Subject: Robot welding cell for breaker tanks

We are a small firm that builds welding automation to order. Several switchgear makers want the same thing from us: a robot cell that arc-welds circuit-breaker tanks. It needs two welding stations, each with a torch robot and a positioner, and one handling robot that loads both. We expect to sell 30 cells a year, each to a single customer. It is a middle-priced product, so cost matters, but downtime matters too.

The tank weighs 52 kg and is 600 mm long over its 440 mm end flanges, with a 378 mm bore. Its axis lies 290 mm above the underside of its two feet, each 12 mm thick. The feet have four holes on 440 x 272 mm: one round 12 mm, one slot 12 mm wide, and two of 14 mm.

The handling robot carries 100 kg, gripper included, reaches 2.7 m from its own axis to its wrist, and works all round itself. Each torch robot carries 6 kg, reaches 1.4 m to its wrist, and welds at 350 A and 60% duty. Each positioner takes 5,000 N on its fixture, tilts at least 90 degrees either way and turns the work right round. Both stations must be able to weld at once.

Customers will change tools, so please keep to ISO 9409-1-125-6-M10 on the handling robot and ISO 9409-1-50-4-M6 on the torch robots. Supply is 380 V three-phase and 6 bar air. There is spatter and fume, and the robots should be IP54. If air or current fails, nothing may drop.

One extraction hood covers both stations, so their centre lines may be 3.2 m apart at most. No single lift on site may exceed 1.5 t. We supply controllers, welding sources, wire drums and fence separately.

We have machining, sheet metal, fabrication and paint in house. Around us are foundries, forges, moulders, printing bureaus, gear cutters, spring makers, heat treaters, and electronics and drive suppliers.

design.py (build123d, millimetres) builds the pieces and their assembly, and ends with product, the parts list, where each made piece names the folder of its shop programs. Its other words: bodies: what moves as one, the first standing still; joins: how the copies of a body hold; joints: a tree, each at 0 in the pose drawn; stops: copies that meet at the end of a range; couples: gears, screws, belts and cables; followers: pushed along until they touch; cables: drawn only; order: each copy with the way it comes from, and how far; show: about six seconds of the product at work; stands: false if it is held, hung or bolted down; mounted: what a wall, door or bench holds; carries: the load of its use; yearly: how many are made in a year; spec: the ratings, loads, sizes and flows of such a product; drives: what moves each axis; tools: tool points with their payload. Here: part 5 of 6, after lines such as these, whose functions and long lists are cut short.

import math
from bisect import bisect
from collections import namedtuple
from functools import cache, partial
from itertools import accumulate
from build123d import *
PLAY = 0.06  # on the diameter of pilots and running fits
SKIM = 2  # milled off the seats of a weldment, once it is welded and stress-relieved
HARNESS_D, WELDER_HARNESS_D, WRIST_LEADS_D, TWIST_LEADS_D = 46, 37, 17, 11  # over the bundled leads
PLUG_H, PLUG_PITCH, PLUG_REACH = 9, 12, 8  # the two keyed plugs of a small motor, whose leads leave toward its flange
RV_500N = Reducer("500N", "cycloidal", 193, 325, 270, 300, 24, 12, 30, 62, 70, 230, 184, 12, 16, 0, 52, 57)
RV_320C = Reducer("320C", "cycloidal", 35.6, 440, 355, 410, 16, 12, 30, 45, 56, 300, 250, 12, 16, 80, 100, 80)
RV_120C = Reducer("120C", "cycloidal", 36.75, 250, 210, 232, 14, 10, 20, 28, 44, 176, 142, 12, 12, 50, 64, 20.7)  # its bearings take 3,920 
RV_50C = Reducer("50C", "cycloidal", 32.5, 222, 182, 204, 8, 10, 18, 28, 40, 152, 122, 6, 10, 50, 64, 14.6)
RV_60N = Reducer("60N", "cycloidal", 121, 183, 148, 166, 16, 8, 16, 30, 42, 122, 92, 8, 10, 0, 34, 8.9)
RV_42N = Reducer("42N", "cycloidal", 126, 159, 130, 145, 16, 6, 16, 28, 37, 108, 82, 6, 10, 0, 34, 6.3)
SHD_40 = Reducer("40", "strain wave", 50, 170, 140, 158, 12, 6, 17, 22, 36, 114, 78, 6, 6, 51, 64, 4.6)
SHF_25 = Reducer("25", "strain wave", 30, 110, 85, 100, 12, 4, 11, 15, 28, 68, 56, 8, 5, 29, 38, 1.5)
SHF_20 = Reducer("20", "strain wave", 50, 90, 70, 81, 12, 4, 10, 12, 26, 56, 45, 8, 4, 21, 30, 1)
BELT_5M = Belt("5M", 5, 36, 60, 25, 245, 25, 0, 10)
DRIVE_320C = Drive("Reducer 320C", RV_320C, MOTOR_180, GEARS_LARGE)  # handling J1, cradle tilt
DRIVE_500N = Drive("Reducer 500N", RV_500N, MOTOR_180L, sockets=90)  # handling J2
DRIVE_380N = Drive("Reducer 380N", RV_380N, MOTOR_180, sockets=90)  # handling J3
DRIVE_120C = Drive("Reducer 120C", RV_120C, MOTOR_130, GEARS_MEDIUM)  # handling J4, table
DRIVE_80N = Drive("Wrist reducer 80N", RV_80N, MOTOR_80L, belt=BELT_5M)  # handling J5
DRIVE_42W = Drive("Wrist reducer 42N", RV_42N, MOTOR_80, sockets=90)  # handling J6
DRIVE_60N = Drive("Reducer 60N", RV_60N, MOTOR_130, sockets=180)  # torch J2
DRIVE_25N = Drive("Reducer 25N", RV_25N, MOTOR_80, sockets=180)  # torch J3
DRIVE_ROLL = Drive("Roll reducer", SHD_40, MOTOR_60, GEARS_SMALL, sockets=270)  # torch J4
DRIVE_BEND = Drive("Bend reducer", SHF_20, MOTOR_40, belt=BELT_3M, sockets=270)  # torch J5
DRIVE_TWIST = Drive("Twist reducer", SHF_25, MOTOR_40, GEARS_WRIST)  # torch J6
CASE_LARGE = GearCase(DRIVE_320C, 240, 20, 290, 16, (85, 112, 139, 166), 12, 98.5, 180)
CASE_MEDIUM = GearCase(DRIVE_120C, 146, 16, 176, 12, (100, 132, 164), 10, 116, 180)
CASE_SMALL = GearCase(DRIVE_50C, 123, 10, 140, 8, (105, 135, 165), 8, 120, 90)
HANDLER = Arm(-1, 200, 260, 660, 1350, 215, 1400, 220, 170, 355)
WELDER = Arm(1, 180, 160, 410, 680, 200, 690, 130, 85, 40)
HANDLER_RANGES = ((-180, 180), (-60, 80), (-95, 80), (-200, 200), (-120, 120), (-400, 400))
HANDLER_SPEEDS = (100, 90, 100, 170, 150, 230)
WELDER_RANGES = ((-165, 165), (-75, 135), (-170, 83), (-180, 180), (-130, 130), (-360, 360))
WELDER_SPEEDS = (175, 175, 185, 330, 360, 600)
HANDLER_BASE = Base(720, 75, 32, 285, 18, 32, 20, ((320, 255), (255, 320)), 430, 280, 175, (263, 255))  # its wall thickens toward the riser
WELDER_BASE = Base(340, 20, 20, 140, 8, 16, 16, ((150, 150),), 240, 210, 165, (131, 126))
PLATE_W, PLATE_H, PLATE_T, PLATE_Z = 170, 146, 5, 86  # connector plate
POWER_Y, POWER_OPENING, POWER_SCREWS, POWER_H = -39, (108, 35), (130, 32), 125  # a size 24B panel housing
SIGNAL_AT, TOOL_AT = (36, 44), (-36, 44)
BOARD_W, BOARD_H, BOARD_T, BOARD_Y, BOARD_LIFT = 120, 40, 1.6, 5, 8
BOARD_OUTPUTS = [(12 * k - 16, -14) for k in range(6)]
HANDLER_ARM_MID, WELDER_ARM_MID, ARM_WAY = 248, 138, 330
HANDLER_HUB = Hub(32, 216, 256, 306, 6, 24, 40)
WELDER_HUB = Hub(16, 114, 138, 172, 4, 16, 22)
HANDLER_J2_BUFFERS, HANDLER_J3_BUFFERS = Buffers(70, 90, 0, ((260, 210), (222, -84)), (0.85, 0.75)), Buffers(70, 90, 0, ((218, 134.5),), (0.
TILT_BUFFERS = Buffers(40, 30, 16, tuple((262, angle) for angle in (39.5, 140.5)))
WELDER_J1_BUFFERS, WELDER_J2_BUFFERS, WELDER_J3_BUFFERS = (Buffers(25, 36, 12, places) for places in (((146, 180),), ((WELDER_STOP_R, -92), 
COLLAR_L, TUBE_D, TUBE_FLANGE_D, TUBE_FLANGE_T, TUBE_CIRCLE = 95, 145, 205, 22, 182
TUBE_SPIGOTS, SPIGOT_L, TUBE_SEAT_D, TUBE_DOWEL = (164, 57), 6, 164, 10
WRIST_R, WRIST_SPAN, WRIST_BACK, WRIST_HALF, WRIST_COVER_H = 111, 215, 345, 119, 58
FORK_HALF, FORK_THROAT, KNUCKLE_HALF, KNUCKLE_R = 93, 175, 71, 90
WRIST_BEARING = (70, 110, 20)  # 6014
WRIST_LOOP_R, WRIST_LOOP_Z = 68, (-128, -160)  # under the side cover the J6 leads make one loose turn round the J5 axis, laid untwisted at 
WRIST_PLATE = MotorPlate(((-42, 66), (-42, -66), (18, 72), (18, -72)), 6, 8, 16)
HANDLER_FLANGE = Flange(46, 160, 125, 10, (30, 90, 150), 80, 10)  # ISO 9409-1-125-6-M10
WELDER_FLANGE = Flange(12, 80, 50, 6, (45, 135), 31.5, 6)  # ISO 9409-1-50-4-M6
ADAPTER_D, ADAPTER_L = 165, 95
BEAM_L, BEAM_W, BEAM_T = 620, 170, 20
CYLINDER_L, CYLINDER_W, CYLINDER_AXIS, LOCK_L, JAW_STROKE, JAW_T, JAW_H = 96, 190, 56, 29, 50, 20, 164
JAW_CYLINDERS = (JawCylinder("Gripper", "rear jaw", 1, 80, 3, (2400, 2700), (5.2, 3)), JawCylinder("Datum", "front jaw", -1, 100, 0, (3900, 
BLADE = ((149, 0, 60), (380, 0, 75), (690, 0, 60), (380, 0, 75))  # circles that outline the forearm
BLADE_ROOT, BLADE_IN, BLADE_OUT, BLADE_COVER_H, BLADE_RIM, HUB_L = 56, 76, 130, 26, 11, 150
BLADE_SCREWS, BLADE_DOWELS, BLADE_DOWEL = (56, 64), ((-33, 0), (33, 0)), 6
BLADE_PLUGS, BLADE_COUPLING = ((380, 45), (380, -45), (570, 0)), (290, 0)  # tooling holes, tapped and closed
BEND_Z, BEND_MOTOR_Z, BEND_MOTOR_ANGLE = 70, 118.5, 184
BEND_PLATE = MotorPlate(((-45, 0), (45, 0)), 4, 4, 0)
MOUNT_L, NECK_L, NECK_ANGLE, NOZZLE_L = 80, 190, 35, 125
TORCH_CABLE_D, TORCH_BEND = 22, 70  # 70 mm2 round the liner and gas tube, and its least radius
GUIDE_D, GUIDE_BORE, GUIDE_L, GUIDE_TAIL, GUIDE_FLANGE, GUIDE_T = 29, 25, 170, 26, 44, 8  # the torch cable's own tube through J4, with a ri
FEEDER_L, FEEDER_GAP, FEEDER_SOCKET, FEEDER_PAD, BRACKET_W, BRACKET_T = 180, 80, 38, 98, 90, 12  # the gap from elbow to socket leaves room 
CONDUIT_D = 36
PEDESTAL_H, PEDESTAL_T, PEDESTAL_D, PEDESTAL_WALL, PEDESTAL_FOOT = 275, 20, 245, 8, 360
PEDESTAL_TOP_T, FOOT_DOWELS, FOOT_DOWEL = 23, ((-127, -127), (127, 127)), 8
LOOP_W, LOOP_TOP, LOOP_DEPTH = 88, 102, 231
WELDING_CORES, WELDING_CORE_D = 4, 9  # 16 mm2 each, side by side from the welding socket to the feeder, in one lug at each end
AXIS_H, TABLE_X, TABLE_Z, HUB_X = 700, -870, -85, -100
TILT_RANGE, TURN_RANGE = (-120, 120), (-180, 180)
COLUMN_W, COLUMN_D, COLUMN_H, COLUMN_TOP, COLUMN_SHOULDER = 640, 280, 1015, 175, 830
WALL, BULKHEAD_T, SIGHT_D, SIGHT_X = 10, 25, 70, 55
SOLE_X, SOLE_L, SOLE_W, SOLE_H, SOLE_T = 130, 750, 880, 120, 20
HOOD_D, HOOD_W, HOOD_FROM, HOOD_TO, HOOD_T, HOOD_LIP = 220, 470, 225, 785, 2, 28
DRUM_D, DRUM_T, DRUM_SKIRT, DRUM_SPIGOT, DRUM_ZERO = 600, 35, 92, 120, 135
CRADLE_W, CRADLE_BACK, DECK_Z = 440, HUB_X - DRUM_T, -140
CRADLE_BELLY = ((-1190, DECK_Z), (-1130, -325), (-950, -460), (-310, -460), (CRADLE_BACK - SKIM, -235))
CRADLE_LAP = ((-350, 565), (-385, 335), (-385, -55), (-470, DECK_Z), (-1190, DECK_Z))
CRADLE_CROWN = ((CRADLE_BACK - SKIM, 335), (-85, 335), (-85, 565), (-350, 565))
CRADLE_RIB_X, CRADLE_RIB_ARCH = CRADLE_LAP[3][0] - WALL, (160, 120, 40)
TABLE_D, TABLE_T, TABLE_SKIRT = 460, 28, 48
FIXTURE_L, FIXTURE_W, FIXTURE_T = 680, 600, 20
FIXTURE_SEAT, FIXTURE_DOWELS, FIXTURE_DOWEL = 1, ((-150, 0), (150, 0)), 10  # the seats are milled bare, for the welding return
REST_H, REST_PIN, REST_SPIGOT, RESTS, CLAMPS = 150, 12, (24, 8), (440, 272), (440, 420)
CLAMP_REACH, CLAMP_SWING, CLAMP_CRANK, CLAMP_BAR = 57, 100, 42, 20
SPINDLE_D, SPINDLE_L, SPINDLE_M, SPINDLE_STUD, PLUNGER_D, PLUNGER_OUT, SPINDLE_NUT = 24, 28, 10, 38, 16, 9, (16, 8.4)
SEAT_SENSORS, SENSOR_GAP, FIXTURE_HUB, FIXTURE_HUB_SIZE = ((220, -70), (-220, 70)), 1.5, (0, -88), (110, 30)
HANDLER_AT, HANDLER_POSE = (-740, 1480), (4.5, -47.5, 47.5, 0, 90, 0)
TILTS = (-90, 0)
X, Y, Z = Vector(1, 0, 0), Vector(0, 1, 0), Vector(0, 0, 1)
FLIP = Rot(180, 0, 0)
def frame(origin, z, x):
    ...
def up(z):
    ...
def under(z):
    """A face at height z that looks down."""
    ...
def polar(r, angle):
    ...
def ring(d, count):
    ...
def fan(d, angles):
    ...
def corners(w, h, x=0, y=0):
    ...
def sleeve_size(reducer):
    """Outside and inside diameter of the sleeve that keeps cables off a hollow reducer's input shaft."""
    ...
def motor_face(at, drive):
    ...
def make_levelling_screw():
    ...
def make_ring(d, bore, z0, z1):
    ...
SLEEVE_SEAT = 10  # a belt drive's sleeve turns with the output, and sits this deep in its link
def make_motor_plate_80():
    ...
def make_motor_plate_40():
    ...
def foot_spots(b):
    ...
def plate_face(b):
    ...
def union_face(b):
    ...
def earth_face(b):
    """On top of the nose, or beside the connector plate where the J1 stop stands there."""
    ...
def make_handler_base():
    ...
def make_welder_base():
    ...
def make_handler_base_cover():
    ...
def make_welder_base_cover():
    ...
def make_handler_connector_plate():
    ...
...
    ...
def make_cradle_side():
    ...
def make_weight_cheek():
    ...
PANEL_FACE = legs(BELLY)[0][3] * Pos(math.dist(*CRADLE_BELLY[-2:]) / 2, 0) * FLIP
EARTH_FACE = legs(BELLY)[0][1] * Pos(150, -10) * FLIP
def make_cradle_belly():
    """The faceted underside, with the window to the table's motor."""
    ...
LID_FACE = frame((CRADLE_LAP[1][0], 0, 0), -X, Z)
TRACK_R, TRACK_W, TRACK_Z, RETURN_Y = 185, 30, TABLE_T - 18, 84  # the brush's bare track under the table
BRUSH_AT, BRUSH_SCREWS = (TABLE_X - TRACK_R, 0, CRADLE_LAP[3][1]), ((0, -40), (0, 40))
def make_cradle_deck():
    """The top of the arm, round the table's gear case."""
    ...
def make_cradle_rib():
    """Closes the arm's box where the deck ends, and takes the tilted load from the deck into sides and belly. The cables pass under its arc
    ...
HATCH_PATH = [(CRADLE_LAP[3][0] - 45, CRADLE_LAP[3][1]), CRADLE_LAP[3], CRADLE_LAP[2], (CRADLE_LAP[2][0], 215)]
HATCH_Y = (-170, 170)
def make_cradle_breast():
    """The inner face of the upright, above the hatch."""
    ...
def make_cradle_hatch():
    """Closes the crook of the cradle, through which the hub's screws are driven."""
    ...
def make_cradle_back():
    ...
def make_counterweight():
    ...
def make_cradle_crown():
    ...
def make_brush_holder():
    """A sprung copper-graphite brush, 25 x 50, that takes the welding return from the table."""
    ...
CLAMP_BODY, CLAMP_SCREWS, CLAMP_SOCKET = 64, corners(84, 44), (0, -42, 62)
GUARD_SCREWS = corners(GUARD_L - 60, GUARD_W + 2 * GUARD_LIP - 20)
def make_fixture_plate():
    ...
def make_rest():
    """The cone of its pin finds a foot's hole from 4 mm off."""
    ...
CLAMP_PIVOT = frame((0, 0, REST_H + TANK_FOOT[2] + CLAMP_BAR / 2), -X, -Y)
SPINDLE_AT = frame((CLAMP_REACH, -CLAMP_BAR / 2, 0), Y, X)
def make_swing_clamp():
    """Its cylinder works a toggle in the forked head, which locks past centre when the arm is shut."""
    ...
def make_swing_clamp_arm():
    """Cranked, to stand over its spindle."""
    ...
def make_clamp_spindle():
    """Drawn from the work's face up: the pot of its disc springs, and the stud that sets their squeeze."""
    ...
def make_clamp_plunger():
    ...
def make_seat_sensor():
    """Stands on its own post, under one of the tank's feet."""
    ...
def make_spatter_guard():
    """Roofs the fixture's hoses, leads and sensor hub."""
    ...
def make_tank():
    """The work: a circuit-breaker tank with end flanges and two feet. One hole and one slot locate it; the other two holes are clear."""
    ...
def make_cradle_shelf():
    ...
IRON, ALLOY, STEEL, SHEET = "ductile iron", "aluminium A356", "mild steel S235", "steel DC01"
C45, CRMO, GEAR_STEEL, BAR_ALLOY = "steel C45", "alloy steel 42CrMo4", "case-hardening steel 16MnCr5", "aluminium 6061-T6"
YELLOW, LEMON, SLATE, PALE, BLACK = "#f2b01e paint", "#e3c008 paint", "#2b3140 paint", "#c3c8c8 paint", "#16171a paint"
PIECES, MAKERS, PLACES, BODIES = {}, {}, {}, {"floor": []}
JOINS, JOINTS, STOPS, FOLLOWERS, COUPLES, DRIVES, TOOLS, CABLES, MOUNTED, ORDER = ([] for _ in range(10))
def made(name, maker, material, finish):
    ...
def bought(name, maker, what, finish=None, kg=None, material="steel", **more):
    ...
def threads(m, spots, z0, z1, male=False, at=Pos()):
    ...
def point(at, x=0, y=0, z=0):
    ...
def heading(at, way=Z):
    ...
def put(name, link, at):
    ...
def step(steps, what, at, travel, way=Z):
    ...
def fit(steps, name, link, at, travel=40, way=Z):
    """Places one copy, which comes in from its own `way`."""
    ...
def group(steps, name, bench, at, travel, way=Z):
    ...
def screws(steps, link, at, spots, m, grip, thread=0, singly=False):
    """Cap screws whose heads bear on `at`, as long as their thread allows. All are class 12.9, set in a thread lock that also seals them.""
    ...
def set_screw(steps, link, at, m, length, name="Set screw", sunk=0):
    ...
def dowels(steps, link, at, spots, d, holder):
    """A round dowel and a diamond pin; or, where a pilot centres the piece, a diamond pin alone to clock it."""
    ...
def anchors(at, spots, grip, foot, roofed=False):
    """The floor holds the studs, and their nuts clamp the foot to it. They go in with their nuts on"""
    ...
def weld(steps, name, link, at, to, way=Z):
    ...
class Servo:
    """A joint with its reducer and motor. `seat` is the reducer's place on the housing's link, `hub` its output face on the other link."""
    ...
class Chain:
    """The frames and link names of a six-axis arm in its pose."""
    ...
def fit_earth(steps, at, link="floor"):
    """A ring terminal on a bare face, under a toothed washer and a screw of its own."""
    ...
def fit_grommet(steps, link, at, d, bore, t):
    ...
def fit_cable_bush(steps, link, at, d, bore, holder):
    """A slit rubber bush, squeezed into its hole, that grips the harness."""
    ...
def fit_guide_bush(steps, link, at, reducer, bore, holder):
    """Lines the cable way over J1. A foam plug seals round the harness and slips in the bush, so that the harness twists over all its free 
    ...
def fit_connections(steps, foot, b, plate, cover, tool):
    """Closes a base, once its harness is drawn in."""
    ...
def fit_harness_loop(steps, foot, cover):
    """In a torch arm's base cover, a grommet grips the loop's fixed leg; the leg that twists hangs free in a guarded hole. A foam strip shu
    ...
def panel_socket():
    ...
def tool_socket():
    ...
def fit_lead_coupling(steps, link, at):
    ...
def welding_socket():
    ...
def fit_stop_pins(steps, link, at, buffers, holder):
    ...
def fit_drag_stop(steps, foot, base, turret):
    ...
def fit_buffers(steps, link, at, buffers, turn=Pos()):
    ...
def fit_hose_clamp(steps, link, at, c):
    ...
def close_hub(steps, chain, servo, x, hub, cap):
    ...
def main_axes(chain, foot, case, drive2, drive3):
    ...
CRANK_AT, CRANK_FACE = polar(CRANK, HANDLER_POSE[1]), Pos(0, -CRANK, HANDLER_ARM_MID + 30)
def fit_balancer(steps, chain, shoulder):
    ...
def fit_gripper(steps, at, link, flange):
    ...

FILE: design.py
def build_handler():
    chain = Chain("handler", HANDLER, Pos(*HANDLER_AT), HANDLER_POSE, HANDLER_RANGES, HANDLER_SPEEDS)
    at, links, fork = chain.at, chain.links, Pos(-HANDLER.fore, 0)
    j1, j2, j3 = main_axes(chain, HANDLER_FOOT, CASE_LARGE, DRIVE_500N, DRIVE_380N)
    j4 = chain.servo(4, DRIVE_120C, ROLL_FACE * up(-DRIVE_120C.face), frame((-HANDLER.roll, 0, 0), -X, Y))
    j5 = chain.servo(5, DRIVE_80N, fork * KNUCKLE_SEAT, under(KNUCKLE_HALF), fork * Pos(BELT_5M.span, 0, WRIST_HALF + WRIST_PLATE.lift))
    j6 = chain.servo(6, DRIVE_42W, HAND_SEAT, frame((HANDLER_FLANGE.t - HANDLER.hand, 0, 0), -X, -Y))

    steps, bench = [], []
    shoulder = fit(bench, made("Handler shoulder", make_handler_shoulder, IRON, YELLOW), links[1], at[1])
    j1.gear_case(bench, CASE_LARGE, "Handler turret", YELLOW, shoulder)
    base = fit(bench, made("Handler base", make_handler_base, IRON, SLATE), "floor", chain.base, 40, -Z)
    j1.hub_screws(bench, HANDLER_BASE.top)
    group(steps, "handler foot", bench, chain.base, 50)
    fit_drag_stop(steps, chain.base, base, "Handler turret-1")
    fit_guide_bush(steps, links[1], at[1] * HANDLER_FOOT * under(-26), RV_320C, HARNESS_D, shoulder)
    fit_hose_clamp(steps, links[1], at[1], SHOULDER_CLAMP)

    j2.build(steps)
    fit_stop_pins(steps, links[1], j2.seat * up(RV_500N.out + EAR), HANDLER_J2_BUFFERS, shoulder)
    bench = []
    upper_arm = fit(bench, made("Handler upper arm", make_handler_upper_arm, IRON, YELLOW), links[2], chain.upper)
    JOINS.append([fit(bench, made("Crank pin", make_crank_pin, CRMO, "blackened steel"), links[2], chain.upper * CRANK_FACE, 170, -Z), upper_arm, "press"])
    fit_cable_bush(bench, links[2], chain.upper * Pos(ARM_WAY, 0) * under(194), 74, 40, upper_arm)
    group(steps, "handler upper arm", bench, chain.upper, 100)
    close_hub(steps, chain, j2, 0, HANDLER_HUB, made("Handler shoulder cap", make_handler_shoulder_cap, SHEET, YELLOW))
    balancer = fit_balancer(steps, chain, shoulder)

    bench, stand = [], at[3] * STAND_FACE
    elbow = fit(bench, made("Handler elbow", make_handler_elbow, IRON, YELLOW), links[3], at[3])
    j3.build(bench)
    fit_stop_pins(bench, links[3], at[3] * up(HANDLER.side + EAR), HANDLER_J3_BUFFERS, elbow)
    for plug in ELBOW_PLUGS:
        set_screw(bench, links[3], at[3] * plug * up(-1), 12, 10, "Blanking plug")
    fit(bench, made("Hose stand", make_hose_stand, STEEL, BLACK), links[3], stand)
    screws(bench, links[3], stand * up(8), STAND_SCREWS, 8, 8)
    box, what = stand * Pos(-10, -212) * FLIP, "junction box for tool air and signals, with plug-in terminal block, 24 V 8 A"
    step(bench, [put(bought("Junction box", make_junction_box, what, "black plastic", 0.28, "PA6"), links[3], box),
                 put(bought("Terminal block", make_terminal_block, what, "nickel", 0.2, "brass"), links[3], box)], box, 40)
    screws(bench, links[3], box * up(6), [(-90, 0), (90, 0)], 6, 6, 8)
    fit_cable_bush(bench, links[3], at[3] * ROLL_BUSH, sleeve_size(RV_120C)[1], WRIST_LEADS_D, elbow)
    j4.gear_case(bench, CASE_MEDIUM, "Handler roll case", YELLOW, elbow, with_motor=True)
    group(steps, "handler elbow", bench, at[3], 40, -Z)
    close_hub(steps, chain, j3, HANDLER.upper, HANDLER_HUB, made("Handler elbow cap", make_handler_elbow_cap, SHEET, YELLOW))

    root, wrist = j4.hub * up(COLLAR_L), at[4] * fork
    fit(steps, made("Forearm collar", make_forearm_collar, "aluminium 7075-T6", YELLOW), links[4], j4.hub)
    j4.hub_screws(steps, 20)
    forearm = fit(steps, made("Handler forearm", make_handler_forearm, IRON, YELLOW), links[4], root)
    screws(steps, links[4], root * up(TUBE_FLANGE_T), ring(TUBE_CIRCLE + 4, 8), 10, TUBE_FLANGE_T, singly=True)
    dowels(steps, links[4], root * up(FOREARM_L), TUBE_DOWELS, TUBE_DOWEL, forearm)
    housing = fit(steps, made("Wrist housing", make_wrist_housing, ALLOY, YELLOW), links[4], wrist, 40, -X)
    screws(steps, links[4], wrist * WRIST_END * up(TUBE_FLANGE_T), ring(TUBE_CIRCLE, 8), 10, TUBE_FLANGE_T, singly=True)

    bench, motor = [], []
    fit(bench, made("Handler wrist body", make_handler_knuckle, ALLOY, YELLOW), links[5], at[5])
    set_screw(bench, links[5], at[5] * HAND_OUTLET, 8, 8, "Grease plug")
    fit(motor, made("Motor disc", make_motor_disc, C45, "blackened steel"), links[5], j6.motor_at)
    j6.motor(motor)
    group(bench, "handler J6 motor", motor, j6.seat, 270)
    screws(bench, links[5], j6.motor_at * up(10), DISC_SCREWS, 5, 10, 10)
    j6.reducer(bench)
    j6.couple(bench)
    flange = fit(bench, made("Handler tool flange", make_handler_flange, CRMO, "blackened steel"), links[6], j6.hub)
    j6.hub_screws(bench, flange_grip(HANDLER_FLANGE, RV_42N))
    set_screw(bench, links[6], j6.hub * up(HANDLER_FLANGE.t - HANDLER_FLANGE.pin), 20, 20, "Grease plug")
    group(steps, "handler hand", bench, wrist, 260, -X)
    j5.reducer(steps)
    j5.belt_drive(steps, WRIST_PLATE, make_motor_plate_80)
    bore, d, width = WRIST_BEARING
    idle, bench = FLIP * up(KNUCKLE_HALF), []
    trunnion = fit(bench, made("Wrist trunnion", make_wrist_trunnion, C45, "blackened steel"), links[5], at[5] * idle)
    rings = [put(bought(f"Wrist bearing {name} ring", partial(make_ring, *size, 14, 14 + width), "ball bearing 6014-2RS", "chrome", 0.3), link, place * idle)
             for name, size, link, place in (("outer", (d, (d + bore) / 2 + PLAY), links[4], wrist), ("inner", ((d + bore) / 2, bore), links[5], at[5]))]
    step(bench, rings, wrist * idle, 50, -Z)  # pressed on with the trunnion's flange on the anvil
    group(steps, "wrist trunnion", bench, wrist * idle, 60)  # pressed in by a sleeve that bears on the outer ring
    JOINS.extend([[rings[1], trunnion, "press"], [rings[0], housing, "press"]])
    screws(steps, links[5], at[5] * idle * up(width + 20), ring(52, 4), 6, width + 20)
    fit_lead_coupling(steps, links[4], wrist * WRIST_COUPLING)
    for side in (wrist, wrist * FLIP):
        fit(steps, made("Wrist cover", make_wrist_cover, ALLOY, YELLOW), links[4], side * up(WRIST_HALF), 60)
        screws(steps, links[4], side * up(WRIST_HALF + 10), WRIST_COVER_SCREWS, 5, 10, 10)
    fit_hose_clamp(steps, links[3], j4.seat, ROLL_CLAMP)
    fit_hose_clamp(steps, links[4], root, FOREARM_CLAMP)
    fit_gripper(steps, chain.flange, links[6], flange)
    fit_connections(steps, chain.base, HANDLER_BASE, made("Handler connector plate", make_handler_connector_plate, STEEL, SLATE), made("Handler base cover", make_handler_base_cover, SHEET, SLATE), tool_socket())
    group(ORDER, "handling arm", steps, chain.base, 50)
    anchors(chain.base, foot_spots(HANDLER_BASE), HANDLER_BASE.pad, base)
    wire_handler(chain, j1, j2, j3, j4, j5, j6)
    return balancer


# ---------------------------------------------------------------- a torch arm on its pedestal
def build_pedestal(at, name):
    bench = []
    foot = fit(bench, made("Pedestal foot", make_pedestal_foot, STEEL, PALE), "floor", at)
    post = weld(bench, made("Pedestal tube", make_pedestal_tube, STEEL, PALE), "floor", at * up(PEDESTAL_T), [foot])
    for k in range(4):
        weld(bench, made("Pedestal gusset", make_pedestal_gusset, STEEL, PALE), "floor", at * Rot(0, 0, 90 * k) * frame((PEDESTAL_D / 2, WALL / 2, PEDESTAL_T), -Y, X), [foot, post], X)
    top = weld(bench, made("Pedestal top", make_pedestal_top, STEEL, PALE), "floor", at * up(PEDESTAL_H - PEDESTAL_TOP_T), [post])
    dowels(bench, "floor", at * up(PEDESTAL_H), FOOT_DOWELS, FOOT_DOWEL, top)
    group(ORDER, name + " pedestal", bench, at, 50)
    anchors(at, PEDESTAL_ANCHORS, PEDESTAL_T, foot, roofed=True)
    MOUNTED.append(fit(ORDER, made("Floor duct", make_floor_duct, STEEL, "#6d7884 paint"), "floor", at * Pos(*DUCT_AT)))  # it only lies in the rim of the cable pit

def build_welder(name, place, pose):
    chain = Chain(name, WELDER, Pos(*place, PEDESTAL_H), pose, WELDER_RANGES, WELDER_SPEEDS)
    at, links, tip = chain.at, chain.links, Pos(WELDER.fore, 0)
    j1, j2, j3 = main_axes(chain, WELDER_FOOT, CASE_SMALL, DRIVE_60N, DRIVE_25N)
    j4 = chain.servo(4, DRIVE_ROLL, ROLL_SEAT, frame((WELDER.roll, 0, 0), X, Z))
    j5 = chain.servo(5, DRIVE_BEND, tip * BEND_SEAT, under(BEND_Z), tip * BEND_MOTOR)
    j6 = chain.servo(6, DRIVE_TWIST, TWIST_SEAT, frame((WELDER.hand - WELDER_FLANGE.t, 0, 0), X, -Y))

    steps, bench = [], []
    shoulder = fit(bench, made("Welder shoulder", make_welder_shoulder, IRON, YELLOW), links[1], at[1])
    j1.gear_case(bench, CASE_SMALL, "Welder turret", YELLOW, shoulder)
    fit(bench, made("Welder base", make_welder_base, IRON, SLATE), "floor", chain.base, 40, -Z)
    j1.hub_screws(bench, WELDER_BASE.top)
    group(steps, name + " foot", bench, chain.base, 50)
    fit_guide_bush(steps, links[1], at[1] * WELDER_FOOT * under(-8), RV_50C, WELDER_HARNESS_D, shoulder)
    fit_hose_clamp(steps, links[1], j1.seat, TURRET_CLAMP)

    cap = made("Welder hub cap", make_welder_cap, SHEET, YELLOW)
    j2.build(steps)
    fit_buffers(steps, "floor", chain.base * up(WELDER.deck - 2), WELDER_J1_BUFFERS)
    fit_buffers(steps, links[1], j2.seat * up(RV_60N.out + EAR), WELDER_J2_BUFFERS)
    upper_arm = fit(steps, made("Welder upper arm", make_welder_upper_arm, ALLOY, YELLOW), links[2], chain.upper)
    for x in CONDUIT_HOLES:
        fit_cable_bush(steps, links[2], chain.upper * Pos(x, 0, 172), 54, CONDUIT_D, upper_arm)
    close_hub(steps, chain, j2, 0, WELDER_HUB, cap)

    bench, back = [], at[3] * ROLL_BACK
    elbow = fit(bench, made("Welder elbow", make_welder_elbow, ALLOY, YELLOW), links[3], at[3])
    j3.build(bench)
    fit_buffers(bench, links[3], at[3] * up(WELDER.side + EAR), WELDER_J3_BUFFERS)
    j4.build(bench, elbow)
    fit(bench, made("Torch cable guide", make_torch_guide, "PA12", "black plastic"), links[3], back, GUIDE_L + 10)
    screws(bench, links[3], back * up(GUIDE_T), GUIDE_SCREWS, 5, GUIDE_T)
    fit(bench, made("Feeder bracket", make_feeder_bracket, BAR_ALLOY, BLACK), links[3], at[3] * BRACKET_SEAT)
    screws(bench, links[3], at[3] * BRACKET_SEAT * up(BRACKET_T), BRACKET_SCREWS, 6, BRACKET_T, 13)
    feeder = bought("Wire feeder", make_wire_feeder, "robot wire feeder, four rolls on an insulated plate, 24 V 80 W, with gas valve and a torch socket that slides 50", "#39465c paint", 4.5, "aluminium", threads=threads(6, FEEDER_SCREWS, -FEEDER_PAD, 14 - FEEDER_PAD))
    fit(bench, feeder, links[3], at[3] * FEEDER_AT, 120, Y)
    screws(bench, links[3], at[3] * FEEDER_AT * under(-FEEDER_PAD - BRACKET_T), [(x, -y) for x, y in FEEDER_SCREWS], 6, BRACKET_T, 13)
    fit_hose_clamp(bench, links[3], at[3], ELBOW_CLAMP)
    group(steps, name + " elbow", bench, at[3], 40, -Z)
    close_hub(steps, chain, j3, WELDER.upper, WELDER_HUB, cap)

    hub = fit(steps, made("Forearm hub", make_forearm_hub, ALLOY, YELLOW), links[4], j4.hub)
    j4.hub_screws(steps, 12)
    dowels(steps, links[4], j4.hub * BLADE_PAD, BLADE_DOWELS, BLADE_DOWEL, hub)
    blade = fit(steps, made("Welder forearm", make_welder_forearm, ALLOY, YELLOW), links[4], at[4], 120)
    screws(steps, links[4], at[4] * Pos(BLADE[0][0], 0, BLADE_ROOT + 14), corners(*BLADE_SCREWS), 8, 14, 16)
    fit_cable_bush(steps, links[4], at[4] * Pos(BLADE[0][0], 0, BLADE_ROOT - 3), 25, 13, blade)
    for p in BLADE_PLUGS:
        set_screw(steps, links[4], at[4] * Pos(*p, BLADE_IN + 8), 8, 6, "Blanking plug")
    fit_lead_coupling(steps, links[4], at[4] * Pos(*BLADE_COUPLING, BLADE_IN + 8))
    j5.reducer(steps)
    bench, motor = [], motor_face(j6.seat, DRIVE_TWIST)
    knuckle = fit(bench, made("Welder wrist body", make_welder_knuckle, ALLOY, YELLOW), links[5], at[5])
    j6.build(bench, knuckle)
    fit(bench, made("Motor cap", make_motor_cap, "PA12", YELLOW), links[5], motor, 130)
    screws(bench, links[5], motor * up(4), MOTOR_CAP_SCREWS, 4, 4)
    flange = fit(bench, made("Welder tool flange", make_welder_flange, CRMO, "blackened steel"), links[6], j6.hub)
    j6.hub_screws(bench, flange_grip(WELDER_FLANGE, SHF_25))
    group(steps, name + " hand", bench, at[5], 40, -Z)
    j5.hub_screws(steps)
    j5.sleeve(steps, knuckle)
    fit_cable_bush(steps, links[5], at[5] * under(BEND_Z + SLEEVE_SEAT), sleeve_size(SHF_20)[1], TWIST_LEADS_D, j5.liner)  # keeps fume and spatter out of the belt's bay
    j5.belt_drive(steps, BEND_PLATE, make_motor_plate_40)
    fit(steps, made("Forearm cover", make_forearm_cover, ALLOY, YELLOW), links[4], at[4] * up(BLADE_OUT))
    screws(steps, links[4], at[4] * up(BLADE_OUT + 8), BLADE_COVER_SCREWS, 4, 8, 8)

    tool = chain.flange
    dowels(steps, links[6], tool, [(WELDER_FLANGE.circle / 2, 0)], WELDER_FLANGE.pin, flange)
    what = "insulated collision mount for a hollow wrist, with an endless rotary connection for 350 A, gas and signals"
    fit(steps, bought("Collision mount", make_collision_mount, what, "aluminium", 0.9, "aluminium", threads=threads(32, [(0, 0)], MOUNT_L, MOUNT_L - 18, True)), links[6], tool)
    screws(steps, links[6], tool * up(11), fan(WELDER_FLANGE.circle, WELDER_FLANGE.angles), WELDER_FLANGE.screw, 11)
    what = "air-cooled robot MIG torch, 350 A, 35 degrees, keyed, with union nut and laser seam sensor"
    torch = [put(bought("Torch neck", make_torch_neck, what, "chrome", 0.6, "copper", threads=threads(20, [(0, 0)], 60, 40, True, NOZZLE_AT)), links[6], tool),
             put(bought("Neck nut", make_neck_nut, what, "chrome", 0.06, "brass", threads=threads(32, [(0, 0)], MOUNT_L - 14, MOUNT_L + 2)), links[6], tool),
             put(bought("Gas nozzle", make_gas_nozzle, what, "copper", 0.1, "copper", threads=threads(20, [(0, 0)], 40, 64)), links[6], tool * NOZZLE_AT),
             put(bought("Sensor box", make_sensor_box, what, "aluminium", 0.25, "aluminium", threads=threads(4, [(0, 0)], -8.75, -16, at=BOX_CLAMP)), links[6], tool),
             put(bought("Seam sensor", make_seam_sensor, what, "aluminium", 0.2, "aluminium", threads=threads(4, [(0, 0)], -8.75, -16, at=SENSOR_CLAMP)), links[6], tool * NOZZLE_AT)]
    step(steps, torch, tool, 60)
    for collar, ears in zip(torch[3:], (BOX_CLAMP, NOZZLE_AT * SENSOR_CLAMP)):
        screws(steps, links[6], tool * ears, [(0, 0)], 4, 8.75)
        JOINS.append([collar, torch[0], "clamp"])
    TOOLS.append({"on": flange, "at": point(tool), "payload_kg": 6})  # the torch's 2 kg are part of it
    cover = fit_connections(steps, chain.base, WELDER_BASE, made("Welder connector plate", make_welder_connector_plate, STEEL, SLATE), made("Welder base cover", make_welder_base_cover, SHEET, SLATE), welding_socket())
    fit_harness_loop(steps, chain.base, cover)
    group(ORDER, name, steps, chain.base, 50)
    screws(ORDER, "floor", chain.base * up(WELDER_BASE.pad), foot_spots(WELDER_BASE), WELDER_BASE.bolt, WELDER_BASE.pad, PEDESTAL_T, singly=True)
    wire_welder(chain, j1, j2, j3, j4, j5, j6)


# ---------------------------------------------------------------- a positioner
def build_column(steps, at, name):
    bench, sole = [], at * Pos(SOLE_X, 0)
    plate = lambda title, maker, finish=LEMON: made(title, maker, STEEL, finish)
    ground = fit(bench, plate("Sole plate", make_sole_plate, PALE), "floor", sole)
    ribs = [weld(bench, plate("Sole rib", make_sole_rib, PALE), "floor", sole * frame((0, y + 7.5, SOLE_T), -Y, X), [ground], Y) for y in (-RIB_Y, RIB_Y)]
    for x in (-WEB_X, WEB_X):
        weld(bench, plate("Sole web", make_sole_web, PALE), "floor", sole * frame((x - 7.5, 0, SOLE_T), X, Y), [ground, *ribs], Y)
        for rib, side in zip(ribs, (-1, 1)):
            weld(bench, plate("Sole gusset", make_sole_gusset, PALE), "floor", sole * frame((x - 7.5 * side, side * (RIB_Y + 7.5), SOLE_T), X * side, Y * side), [ground, rib], Y)
    weld(bench, plate("Sole top", make_sole_top, PALE), "floor", sole * up(SOLE_H - SOLE_T), ribs)
    jack = bought("Levelling screw", make_levelling_screw, "ISO4017 M20x60")
    step(bench, [put(jack, "floor", sole * Pos(*p, 60)) for p in SOLE_JACKS], sole, 30)
    group(ORDER, name + " sole", bench, at, 50)
    anchors(sole, SOLE_ANCHORS, SOLE_T, ground)

    bench = []
    side = lambda y: at * frame((0, y, 0), -Y, X)
    foot = fit(bench, plate("Column foot", make_column_foot), "floor", sole * up(SOLE_H))
    far = weld(bench, plate("Column side", make_column_side), "floor", side(COLUMN_W / 2), [foot], Y)
    bulkhead = weld(bench, plate("Column bulkhead", make_column_bulkhead), "floor", at * frame((BULKHEAD_X + BULKHEAD_T, 0, AXIS_H), -X, -Z), [far])
    near = weld(bench, "Column side", "floor", side(WALL - COLUMN_W / 2), [foot, bulkhead])
    front = weld(bench, plate("Column front", make_column_front), "floor", at * frame((WALL, 0, AXIS_H), -X, -Z), [foot, far, near])
    weld(bench, plate("Column roof", make_column_roof), "floor", at, [foot, far, near, front], X)
    fit(bench, bought("Sight plug", make_sight_plug, "blind grommet for a 70 hole in 10 plate", "#e6dcc8 plastic", 0.04, "rubber EPDM"), "floor", at * Pos(SIGHT_X, 0, COLUMN_H))
    group(steps, name + " column", bench, at, 50)
    screws(steps, "floor", sole * up(COLUMN_FOOT), COLUMN_BOLTS, 16, SOLE_T, SOLE_T, singly=True)
    fit_grommet(steps, "floor", side(-COLUMN_W / 2) * Pos(*CABLE_HOLE), CABLE_HOLE_D, HARNESS_D, WALL)
    fit_earth(steps, at * COLUMN_LUG)
    return bulkhead


def build_cradle(steps, at, link):
    bench, plate = [], lambda title, maker: made(title, maker, STEEL, LEMON)
    side = lambda y: at * frame((0, y, 0), -Y, X)
    (_, low), (back, _), (_, high), (front, _) = CRADLE_CROWN
    far = fit(bench, plate("Cradle side", make_cradle_side), link, side(CRADLE_W / 2))
    spine = weld(bench, plate("Cradle back", make_cradle_back), link, at * frame((CRADLE_BACK + SKIM, 0, 0), -X, -Z), [far])
    shelf = weld(bench, plate("Cradle shelf", make_cradle_shelf), link, at * Pos(TABLE_X, 0, SHELF_Z - SOLE_T), [far])
    weight = weld(bench, plate("Counterweight", make_counterweight), link, at * frame((back, 0, (low + high - WALL) / 2), -X, -Z), [spine], -Z)
    rib = weld(bench, plate("Cradle rib", make_cradle_rib), link, at * frame((CRADLE_RIB_X, 0, CRADLE_BELLY[3][1] + WALL), -X, -Y), [far])
    near = weld(bench, "Cradle side", link, side(WALL - CRADLE_W / 2), [spine, shelf, rib])
    cheeks = [weld(bench, plate("Weight cheek", make_weight_cheek), link, side(y), [wall, weight], Y) for wall, y in ((far, CRADLE_W / 2), (near, WALL - CRADLE_W / 2))]
    weld(bench, plate("Cradle belly", make_cradle_belly), link, at, [far, near, rib], -Z)
    weld(bench, plate("Cradle deck", make_cradle_deck), link, at * up(CRADLE_LAP[3][1] - WALL), [far, near, rib])
    weld(bench, plate("Cradle breast", make_cradle_breast), link, at, [far, near], -X)
    weld(bench, plate("Cradle crown", make_cradle_crown), link, at * Pos((back + front) / 2, 0, high - WALL), [*cheeks, weight])
    group(steps, link, bench, at, 50, -X)
    return shelf


FIXTURE_FACE, TANK_RISE = up(TABLE_T + FIXTURE_T - FIXTURE_SEAT), 120
TORCH_PARKED = (-30, -34, -9, 40, 40, -45)


def axes(arm, *angles):
    return {f"{arm} J{k + 1}": angle for k, angle in enumerate(angles)}


def clamps(name, angle):
    return {f"{name} clamp {k + 1}": angle for k in range(4)}


def fit_clamp_spindle(steps, link, at):
    """It is screwed down until the locked arm presses its plunger in by 1.5, and locked with the nut. A foot from 0.5 thin to 0.9 thick then gets 1.7 to 2.5 kN, and asks 145 N m of the toggle at most."""
    what, top = "sprung clamping spindle M10 with disc springs: preload 1100 N, 600 N/mm, travel 3; drawn pressed in 1.5, at 2000 N", PLUNGER_OUT + SPINDLE_L
    unit = [put(bought("Clamp spindle", make_clamp_spindle, what, "blackened steel", 0.1, threads=threads(SPINDLE_M, [(0, 0)], top + SPINDLE_STUD, top, True)), link, at),
            put(bought("Clamp plunger", make_clamp_plunger, what, "copper", 0.03), link, at)]
    step(steps, unit, at, SPINDLE_STUD, -Z)
    fit(steps, bought("Spindle lock nut", partial(make_nut, SPINDLE_M, *SPINDLE_NUT), f"ISO4032 M{SPINDLE_M}"), link, at * up(CLAMP_CRANK + CLAMP_BAR), 20)


def build_fixture(steps, name, table, face, loaded):
    bench = []
    fit(bench, made("Fixture plate", make_fixture_plate, STEEL, LEMON), table, face * up(-FIXTURE_T))
    step(bench, [put(made("Fixture rest", make_rest, C45, "zinc steel"), table, face * Pos(*p)) for p in corners(*RESTS)], face, 30)
    screws(bench, table, face * under(-FIXTURE_T), corners(*RESTS), 12, FIXTURE_T - FIXTURE_SEAT - REST_SPIGOT[1])
    what = "pneumatic toggle clamp, cylinder bore 50, 6 bar: clamps with 160 N m, locks past centre and holds 800 N m without air; with weld-field-immune sensors for open and locked, 24 V"
    tapped = threads(SPINDLE_M, [(0, 0)], CLAMP_CRANK, CLAMP_CRANK + CLAMP_BAR, at=SPINDLE_AT)
    for joint, (x, y) in zip(clamps(name, 0), corners(*CLAMPS)):
        place = face * Pos(x, y) * Rot(0, 0, 0 if y > 0 else 180)
        pivot = place * CLAMP_PIVOT
        unit = [put(bought("Swing clamp", make_swing_clamp, what, "aluminium", 2.2, "aluminium"), table, place), put(bought("Swing clamp arm", make_swing_clamp_arm, what, "blackened steel", 0.45, threads=tapped), joint, pivot)]
        preset = [{"put": unit}]
        fit_clamp_spindle(preset, joint, pivot * SPINDLE_AT)
        group(bench, joint, preset, place, 60)
        screws(bench, table, place * up(12), CLAMP_SCREWS, 8, 12)
        JOINTS.append({"name": joint, "type": "hinge", "on": table, "moves": joint, "at": point(pivot), "axis": heading(pivot), "range": [0, CLAMP_SWING]})
        DRIVES.append({"joint": joint, "by": unit, "rated": 160, "peak": 180, "speed": 300, "brake": True})
    sensor = bought("Seat sensor", make_seat_sensor, "weld-field-immune inductive sensor M18, 24 V, set to switch at 2.5 mm, in a post with an M12 stud", "nickel", 0.3, threads=threads(12, [(0, 0)], 0, -16, True))
    step(bench, [put(sensor, table, face * Pos(*p)) for p in SEAT_SENSORS], face, 25)
    fit(bench, bought("Fixture sensor hub", partial(make_tool_box, *FIXTURE_HUB_SIZE, 6), "sensor hub, 12 inputs on 6 keyed sockets, 24 V 2 W", "black plastic", 0.25, "PA6"), table, face * Pos(*FIXTURE_HUB))
    screws(bench, table, face * Pos(*FIXTURE_HUB, 6), [(x, 0.7 * y) for x, y in BOX_SCREWS], 6, 6)
    group(steps, name + " fixture", bench, face, 40)
    screws(steps, table, face, ring(TABLE_D - 160, 6), 12, FIXTURE_T - FIXTURE_SEAT, 16)
    fit(steps, made("Spatter guard", make_spatter_guard, "galvanised steel DX51D", "zinc steel"), table, face * Rot(0, 0, 90), 100)
    screws(steps, table, face * up(HOOD_T), GUARD_SCREWS, 6, HOOD_T)
    if loaded:
        seat = face * up(REST_H)
        fit(steps, bought("Breaker tank", make_tank, "circuit-breaker tank, the customer's work", "#5a6478 paint", 52, prop=True), "tank", seat, 40)
        steps[-1]["aside"] = {copy: heading(face, Y * math.copysign(CLAMP_REACH, y) + Z * CLAMP_REACH) for joint, (_, y) in zip(clamps(name, 0), corners(*CLAMPS)) for copy in BODIES[joint]}  # the clamps stand open
        unloading = {**axes(f"{name} welder", *TORCH_PARKED), f"{name} tilt": -TILTS[0], **clamps(name, CLAMP_SWING)}  # upright, with only its weight to keep it on the pins
        JOINTS.append({"name": "tank lift", "type": "slide", "on": table, "moves": "tank", "at": point(seat), "axis": heading(seat), "range": [0, TANK_RISE], "loose": True, "after": unloading})


def build_positioner(name, y, tilt, loaded):
    base, cradle, table = Pos(0, y), f"{name} cradle", f"{name} table"
    at = base * up(AXIS_H) * Rot(tilt, 0, 0)
    hub, top = frame((HUB_X, 0, 0), -X, -Z), at * Pos(TABLE_X, 0, TABLE_Z)
    tilting = Servo(f"{name} tilt", DRIVE_320C, "floor", base * up(AXIS_H) * hub * up(-RV_320C.out), cradle, at * hub, "floor", [1, 0, 0], TILT_RANGE, tilt, 60)
    turning = Servo(f"{name} turn", DRIVE_120C, cradle, top * up(-RV_120C.out), table, top, cradle, heading(top), TURN_RANGE, 0, 80)
    steps = ORDER  # it is built up on its sole
    tilting.gear_case(steps, CASE_LARGE, "Tilt gear case", LEMON, build_column(steps, base, name), with_motor=True)

    bench, hood = [], base * frame((COLUMN_D, 0, HOOD_Z), X, Y)
    wrap = fit(bench, made("Motor hood", make_hood, SHEET, LEMON), "floor", hood)
    for z, way in ((HOOD_TO, -Z), (HOOD_FROM + HOOD_T, Z)):
        weld(bench, made("Hood end", make_hood_end, SHEET, LEMON), "floor", base * frame((COLUMN_D, 0, z), -Z, Y), [wrap], way)
    group(steps, name + " hood", bench, hood, 150)
    screws(steps, "floor", hood * up(HOOD_T), [p[::-1] for p in HOOD_SCREWS], 6, HOOD_T)

    bench = []
    drum = fit(bench, made("Cradle drum", make_cradle_drum, IRON, LEMON), cradle, tilting.hub)
    fit_buffers(bench, cradle, tilting.hub, TILT_BUFFERS, FLIP)
    dowels(bench, cradle, tilting.hub * up(DRUM_T), *CRADLE_DOWEL, drum)
    group(steps, name + " drum", bench, tilting.hub, 120)
    shelf = build_cradle(steps, at, cradle)
    tilting.hub_screws(steps, DRUM_T + BULKHEAD_T - SKIM)
    turning.gear_case(steps, CASE_MEDIUM, "Table gear case", LEMON, shelf, with_motor=True)
    fit(steps, made("Cradle hatch", make_cradle_hatch, SHEET, LEMON), cradle, at, 60, Vector(-1, 0, 1).normalized())
    screws(steps, cradle, at * LID_FACE * up(3), [(195, v) for v in HATCH_Y], 6, 3)
    screws(steps, cradle, at * up(HATCH_PATH[0][1] + 3), [(HATCH_PATH[0][0] + 20, v) for v in HATCH_Y], 6, 3)
    screws(steps, cradle, at * PANEL_FACE, PANEL_SCREWS, 6, 0)
    fit(steps, panel_socket(), cradle, at * EARTH_FACE)
    fit(steps, bought("Return brush", make_brush_holder, "sprung copper-graphite brush with insulated holder, 400 A", "brass", 0.7, "brass"), cradle, at * Pos(BRUSH_AT))
    screws(steps, cradle, at * Pos(BRUSH_AT) * up(6), BRUSH_SCREWS, 6, 6)
    fit_grommet(steps, cradle, at * Pos(BRUSH_AT) * Pos(0, RETURN_Y - 2), 30, 16, WALL)
    plate = fit(steps, made("Table", make_table, IRON, LEMON), table, top, 60)
    turning.hub_screws(steps, TABLE_T - 13)
    dowels(steps, table, top * up(TABLE_T), FIXTURE_DOWELS, FIXTURE_DOWEL, plate)
    build_fixture(steps, name, table, top * FIXTURE_FACE, loaded)
    wire_positioner(base, at, tilting, turning)


# ---------------------------------------------------------------- cables and hoses
POWER, SIGNAL, AIR, WELDING, CONDUIT, JACKET = "black rubber", "#c8b8a8 plastic", "#2f6fc0 plastic", "#8c2320 plastic", "#dde8ea plastic", "#1c2233 plastic"
EARTH = "#6f9a2c plastic"
FREE = 600  # a corner that hangs free bends as widely as it can


def course(runs, radius):
    """Rounds the corners (x, y, z), or (x, y, z, radius), of runs (link, frame, corners); each corner gives its stations (link, point, direction)."""
    knots = [(link, Vector(point(at, *p[:3])), p[3] if p[3:] else radius) for link, at, spots in runs for p in spots]
    spans = [b[1] - a[1] for a, b in zip(knots, knots[1:])]
    ways = [span.normalized() for span in (spans[0], *spans, spans[-1])]
    turns = [(b - a).length / (b + a).length for a, b in zip(ways, ways[1:])]
    room = [math.inf, *((span.length - 1) / (s + t + 1e-9) for span, s, t in zip(spans, turns, turns[1:])), math.inf]
    stations = []
    for k, (link, p, widest) in enumerate(knots):
        a, b, r = ways[k], ways[k + 1], min(widest, *room[k:k + 2])
        crown = (link, p + (b - a) * (r * (math.hypot(1, turns[k]) - 1) / max((b - a).length, 1e-9)), (a + b).normalized())
        stations.append([(link, p - a * r * turns[k], a), *[crown] * (turns[k] > 0.6), (link, p + b * r * turns[k], b)] if turns[k] > 0.02 else [crown])
    return stations


def lay(d, finish, stations):
    CABLES.append({"d": d, "finish": finish, "through": [[link, [round(v, 2) for v in p], [round(v, 4) for v in way]] for link, p, way in stations]})


def cable(d, finish, *runs):
    lay(d, finish, sum(course(runs, 3.5 * d), []))

def beside(stations, r, angle):
    """The stations of a lane that keeps its distance from a trunk."""
    way = stations[0][2]
    side, lane = Plane((0, 0, 0), z_dir=way).from_local_coords((*polar(r, angle), 0)), []
    for link, p, onward in stations:
        side -= (way + onward) * (side.dot(onward) / (1 + way.dot(onward)))
        way = onward
        lane.append((link, p + side, way))
    return lane


def harness(radius, stretches, leads):
    """Leads (d, finish, first run, stretches that it follows, *last runs) lie side by side along stretches (hose or 0, *runs), and branch off at their last corner."""
    trunk = course([run for _, *runs in stretches for run in runs], radius)
    ends = [0, *accumulate(sum(len(run[2]) for run in runs) for _, *runs in stretches)]
    for (hose, *_), start, end in zip(stretches, ends, ends[1:]):
        if hose:
            lay(hose, CONDUIT, [trunk[start][-1], *sum(trunk[start + 1:end - 1], []), trunk[end - 1][0]])
    filled = 0
    for k, (d, finish, first, count, *last) in enumerate(leads):
        lane = beside([*sum(trunk[:ends[count] - 1], []), trunk[ends[count] - 1][0]], 0.58 * math.sqrt(filled), 137.5 * k)
        (link, p, way), (last_link, q, onward) = lane[0], lane[-1]
        head = course([first, (link, Pos(), [tuple(p - way * 2.5 * d), tuple(p)])], 3.5 * d)
        tail = course([(last_link, Pos(), [tuple(q), tuple(q + onward * 4.5 * d)]), *last], 3.2 * d)
        lay(d, finish, [*sum(head, []), *lane[1:-1], *sum(tail, [])])
        filled += d * d


def wire_base(foot, b, sizes, *floor):
    """Wires a base's battery board, and lays its cables, hose and earth to the floor duct; gives the runs from its power, signal and tool sockets and its union."""
    at, union = foot * plate_face(b), foot * union_face(b)
    ground = lambda shift, out=0: ("floor", at, [(u + shift, v, w + out, *rest) for u, v, w, *rest in floor])
    cable(8, AIR, ("floor", union, [(0, 0, UNION_OUT), (0, 0, 60)]), ground(40))
    cable(7, EARTH, ("floor", foot * earth_face(b), [(LUG_L, 0, LUG_H), (65, 0, LUG_H)]), ("floor", foot, [(-b.nose - 35, -b.nose_w / 2 - 35, b.nose_h - 112)]), ground(52))
    board = at * Pos(0, BOARD_Y) * FLIP * up(BOARD_LIFT + BOARD_T)
    for x, y in BOARD_OUTPUTS:
        cable(2, WELDING, ("floor", board, [(x, y, 0), (x, y, 32)]), ("floor", at * Pos(*SIGNAL_AT), [(x / 8, 0, -42), (x / 8, 0, -5)]))
    sockets = ((0, POWER_Y), SIGNAL_AT, TOOL_AT)
    for (x, y), d, height, out in zip(sockets, sizes, (POWER_H, 62, 62), (20, 0, 0)):
        cable(d, POWER, ("floor", at, [(x, y, PLATE_T + height), (x, y, PLATE_T + height + 4.2 * d)]), ("floor", at, [(2.5 * x, -30, 170)] if x else []), ground(0.7 * x, out))
    return *(("floor", at, [(x, y, -5), (x, y, -32)]) for x, y in sockets), ("floor", union, [(0, 0, -UNION_IN), (0, 0, -UNION_IN - 20)])


def earth_run(chain, hub):
    return chain.links[2], chain.upper * arm_earth(chain.arm, hub), [(LUG_L + 40, 0, LUG_H), (LUG_L, 0, LUG_H)]


def coupled(link, at, end, signal, out=25):
    """A run that ends on the power or signal side of a lead coupling."""
    return link, at, [(end * (COUPLING_L / 2 + x), PLUG_PITCH * (0.5 - signal), COUPLING_Z) for x in (out, 0)]


def backward(run):
    return *run[:2], run[2][::-1]


def wire_handler(chain, j1, j2, j3, j4, j5, j6):
    run, axis, fork = chain.run, HANDLER.offset, -HANDLER.fore
    power, signal, tool, air = wire_base(chain.base, HANDLER_BASE, (28, 14, 10), (110, 15 - PLATE_Z, 420, FREE), (265, 15 - PLATE_Z, 680))
    wrist = lambda *spots: (chain.links[4], chain.at[4] * Pos(fork, 0), spots)
    roll = lambda y, z: run(3, (110, 200, -40), (-90, 205 + y, z - 24), (-180, axis + 0.6 * y, 0.6 * z), (-400, axis + 0.6 * y, 0.6 * z))
    coupling = partial(coupled, chain.links[4], chain.at[4] * Pos(fork, 0) * WRIST_COUPLING)
    harness(60, [
        (0, run(0, (170, 0, 85), (0, 0, 85)), run(1, (0, 430, 0), (0, 470, -8))),
        (0, run(1, (-88, 600, -29), (-88, 720, -29))),
        (0, run(1, (-290, 850, -29), (-190, 1020, -29)), chain.along_arm((ARM_WAY, 0, -60), (ARM_WAY, 0, 256))),
        (0, chain.along_arm((1180, 0, 240), (1322, -50, 240))),
        (42, chain.along_arm((1262, -5, 315), (1202, 40, 390, FREE)), run(3, (-410, 20, 310, FREE)), (chain.links[3], j4.seat * ROLL_CLAMP.ring, [(0, 0, 150, FREE), (0, 0, -8), (0, 0, -152, FREE)]),
         run(3, (-200, 405, -25, FREE), (-125, 318, 55, FREE), (-10, 240, 65))),
    ], [
        (7, POWER, power, 5, roll(-6, -5), wrist((400, -6, -10), (299, -6, -10), (299, -6, -128)), coupling(1, False)),
        (5, SIGNAL, signal, 5, roll(6, -5), wrist((400, 6, -10), (299, 6, -10), (299, 6, -128)), coupling(1, True)),
        (7, POWER, power, 5, roll(6, 5), wrist((400, 6, 5)), j5.plug(34)),
        (5, SIGNAL, signal, 5, roll(-6, 5), wrist((400, -6, 5)), j5.plug(34, True)),
        (6, EARTH, power, 3, chain.along_arm((190, 0, 223)), earth_run(chain, HANDLER_HUB)),
        (6, POWER, tool, 5, run(3, (120, 344, 28), (68, 344, 28))),
        (8, AIR, air, 5, run(3, (135, 344, 42), (68, 344, 42))),
        (6, SIGNAL, signal, 5, run(3, (110, 215, 20), (60, 340, -170)), j4.plug(35, True)),
        (9, POWER, power, 5, run(3, (120, 225, 25), (60, 365, -210)), j4.plug(55)),
        (6, SIGNAL, signal, 5, run(3, (110, 190, 10), (70, 150, -255)), j3.plug(40, True)),
        (12, POWER, power, 5, run(3, (125, 195, 10), (100, 172, -142)), j3.plug(50)),
        (6, SIGNAL, signal, 2, run(1, (-180, 800, -294)), j2.plug(35, True)),
        (12, POWER, power, 2, run(1, (-170, 835, -181)), j2.plug(50)),
        (6, SIGNAL, signal, 1, run(1, (110, 560, -30), (110, 646, -285)), j1.plug(35, True)),
        (12, POWER, power, 1, run(1, (118, 520, -62), (125, 533, -310)), j1.plug(48)),
    ])
    for d, finish, y in ((7, POWER, -6), (5, SIGNAL, 6)):
        r, (first, last) = WRIST_LOOP_R - y, WRIST_LOOP_Z
        turn = ((r - 30, -r, first), (-r, -r, first), (-r, r, last), (r, r, last), (r, y, last), (-6, y, last))
        cable(d, finish, backward(coupling(-1, y > 0)), wrist(*((*p, FREE) for p in turn)), run(5, (-6, y, -44.5)), j6.plug(6, y > 0))
    beam = lambda *spots: (chain.links[6], chain.flange * up(ADAPTER_L), spots)
    junction, valves, hub = BEAM_BOXES
    dress = sum(course([run(3, (-10, 338, 8), (-10, 338, -45, FREE), (-40, 400, -130, FREE), (-300, 385, -130, FREE)), run(4, (-560, 104, 0, FREE), (-770, 104, 0), (-810, 104, 0), (-900, 104, 0, FREE), (-950, 30, 190, FREE), (-1010, -380, 210, FREE)),
                        beam((-20, 190, 100, FREE), (junction + 90, 190, 0, FREE), (junction, 125, -112, FREE), (junction, 30, -112))], 98), [])
    for d, finish, off in ((28, JACKET, 0), (6, POWER, 4), (8, AIR, -4)):
        lay(d, finish, beside(dress, off, 0))
    for c in JAW_CYLINDERS:
        x, middle, flank = valves + 14 * c.side, c.side * cylinder_x(c), -CYLINDER_W / 2
        opens, shuts, frees = (middle + c.side * port for port in CYLINDER_PORTS)
        down = lambda u, y, z: ((u, y, z), (u, y, BEAM_T + CYLINDER_AXIS), (u, flank - PORT_H, BEAM_T + CYLINDER_AXIS))
        cable(8, AIR, beam((x, -30, -30), (x, -146, -30), *down(opens, -146, 15)))
        cable(8, AIR, beam((x, -30, -55), (x, -150, -55), *down(shuts, -150, 0)))
        cable(6, AIR, beam((x, 0, -82), (x, 0, -108), (x, -154, -108), *down(frees, -154, -25)))
        cable(4, POWER, beam((hub + c.side * 14, 0, -60), (hub + c.side * 14, 0, -80), (hub + c.side * 14, -120, -40), (middle, -112, 34), (middle, flank, 34)))
    cable(8, AIR, beam((junction + 32, 10, -40), (valves - 28, 10, -40)))
    cable(5, POWER, beam((junction + 32, -10, -40), (valves - 28, -10, -40)))
    cable(5, POWER, beam((junction + 32, 20, -20), (-205, 20, -20), (-190, 108, -20), (CAMERA_X + 20, 108, 45), (CAMERA_X + 20, 30, 45)))
    cable(5, POWER, beam((valves + 28, 0, -30), (-100, 0, -30), (-70, 95, -30), (70, 95, -30), (100, 0, -30), (hub - 28, 0, -30)))


def wire_welder(chain, j1, j2, j3, j4, j5, j6):
    run, axis, tip, (low, high) = chain.run, WELDER.offset, WELDER.fore, CONDUIT_HOLES
    power, signal, welding, gas = wire_base(chain.base, WELDER_BASE, (20, 14, 16), (25, -PLATE_Z - PEDESTAL_H, 100))
    terminal = lambda k, *spots: (chain.links[3], chain.at[3] * FEEDER_AT * Pos(FEEDER_TERMINALS[k]), spots)
    feeder = lambda x: terminal(1, (90, 0, x), (0, 0, x))
    coupling = partial(coupled, chain.links[4], chain.at[4] * Pos(*BLADE_COUPLING, BLADE_IN + 8))
    back, lane = ROLL_BACK.position.X, (GUIDE_D + sleeve_size(SHD_40)[1]) / 4

    def blade(angle):
        """Through the ring round the torch cable's guide, then in a bow that has the slack for J4's half turn, and through the bush into the forearm's bay."""
        (z, y), (u, v) = polar(lane, angle), polar(3.6, 4 * angle)
        return (run(3, (back - 48 + y, axis + 85, 62), (back - 48 + y, axis + y, 84), (back - 18, axis + y, 62), (back - 18, axis + y, z)),
                run(4, (70, y, z), (100, y + 18, z + 6), (BLADE[0][0] + u, v, 22), (BLADE[0][0] + u, v, 93)))

    harness(52, [
        (0, run(0, (-LOOP_W - 54, 0, LOOP_TOP), (-LOOP_W, 0, LOOP_TOP), (-LOOP_W, 0, -LOOP_DEPTH), (0, 0, -LOOP_DEPTH)), run(1, (0, 385, 0))),
        (CONDUIT_D, run(1, (-14, 384, 62), (-42, 362, 146, FREE)), (chain.links[1], j1.seat * TURRET_CLAMP.ring, [(0, 0, -20), (0, 0, 20)]),
         run(1, (48, 212, 172, FREE), (150, 290, 325, FREE)), chain.along_arm((low, 0, 325, FREE), (low, 0, 193), (low, 0, 180))),
        (0, chain.along_arm((low, 0, 119))),
        (0, chain.along_arm((300, 0, 142), (high, 0, 119))),
        (CONDUIT_D, chain.along_arm((high, 0, 180), (high, 0, 193), (high, 0, 285, FREE)), run(3, (-135, 50, 320, FREE), (-40, 250, 280, FREE)),
         (chain.links[3], chain.at[3] * ELBOW_CLAMP.ring, [(0, 0, 125, FREE), (0, 0, 20), (0, 0, -24)])),
    ], [
        *[(WELDING_CORE_D, WELDING, welding, 5, terminal(0, (70, 0, 0), (0, 0, 0)))] * WELDING_CORES,
        (7, POWER, power, 5, run(3, (-82, 320, -45), (-82, 120, -52), (-95, -6, -35), (-44.5, -6, -60)), j3.plug(30)),
        (6, AIR, gas, 5, feeder(4)),
        (6, POWER, power, 5, feeder(-4)),
        (5, POWER, power, 5, *blade(11), coupling(-1, False)),
        (5, POWER, power, 5, run(3, (-68, 290, 76), (-62, 130, 84)), j4.plug(60)),
        (5, POWER, power, 5, *blade(34), run(4, (250, 28, 93), (390, 28, 100)), j5.plug(54)),
        (4, SIGNAL, signal, 5, *blade(-11), coupling(-1, True)),
        (4, SIGNAL, signal, 5, *blade(-34), run(4, (250, 22, 99), (390, 22, 106)), j5.plug(60, True)),
        (4, SIGNAL, signal, 5, run(3, (-75, 290, 80), (-69, 142, 88)), j4.plug(54, True)),
        (4, SIGNAL, signal, 5, run(3, (-91, 320, -45), (-91, 120, -52), (-104, 6, -35), (-44.5, 6, -60)), j3.plug(30, True)),
        (4, EARTH, power, 3, chain.along_arm((low - 8, 0, 109)), earth_run(chain, WELDER_HUB)),
        (9, POWER, power, 1, run(1, (5, 410, -96)), j2.plug(20)),
        (9, POWER, power, 1, run(1, (-15, 396, -85), (-232, 396, -85)), j1.plug(36)),
        (5, SIGNAL, signal, 1, run(1, (20, 410, -185)), j2.plug(30, True)),
        (5, SIGNAL, signal, 1, run(1, (-15, 440, -85), (-212, 485, -85)), j1.plug(28, True)),
    ])
    for d, finish, y in ((5, POWER, 3), (4, SIGNAL, -3)):
        cable(d, finish, backward(coupling(1, y < 0)), run(4, (400, 43 + y, 90), (560, 40 + y, 92), (600, 34 + y, 120), (630, 28 + y, 146), (tip, y, 146)),
              run(5, (0, y, 30), (30, 38 + y, 22), (28, 40 + y, -72)), j6.plug(20 - 2 * y, y < 0))
    # The torch cable bends in the wrist's own plane. Its length changes by less than the feeder's socket slides, and it turns freely in the mount.
    torch = lambda *spots: (chain.links[6], chain.flange, spots)
    bend, mouth = max(abs(chain.pose[4]), 1), TWIST_SEAT.position.X + DRIVE_TWIST.face
    corner = mouth - TORCH_BEND * math.tan(math.radians(0.53 * bend))
    lay(TORCH_CABLE_D, POWER, sum(course([run(3, (SOCKET_X, axis, 0)), run(4, (220, 0, 0, FREE)), run(5, (corner, 0, 0)), torch((0, 0, 30))], TORCH_BEND), []))
    cable(4, POWER, torch((37, 0, 25), (70, 0, 25), (70, 0, MOUNT_L - 25)))
    cable(4, POWER, torch((70, 0, MOUNT_L + 60), (70, 0, MOUNT_L + 90), (0, 24, MOUNT_L + 110, 40)), (chain.links[6], chain.flange * NOZZLE_AT * SENSOR_AT, [(0, 0, -60), (0, 0, -36)]))
    cable(12, POWER, run(3, (FEEDER_AT.position.X - FEEDER_L / 2 - 20, axis, 0), (-580, axis, 0, FREE)), run(0, (-1010, 170, 1130, FREE), (-1010, 170, -PEDESTAL_H)))
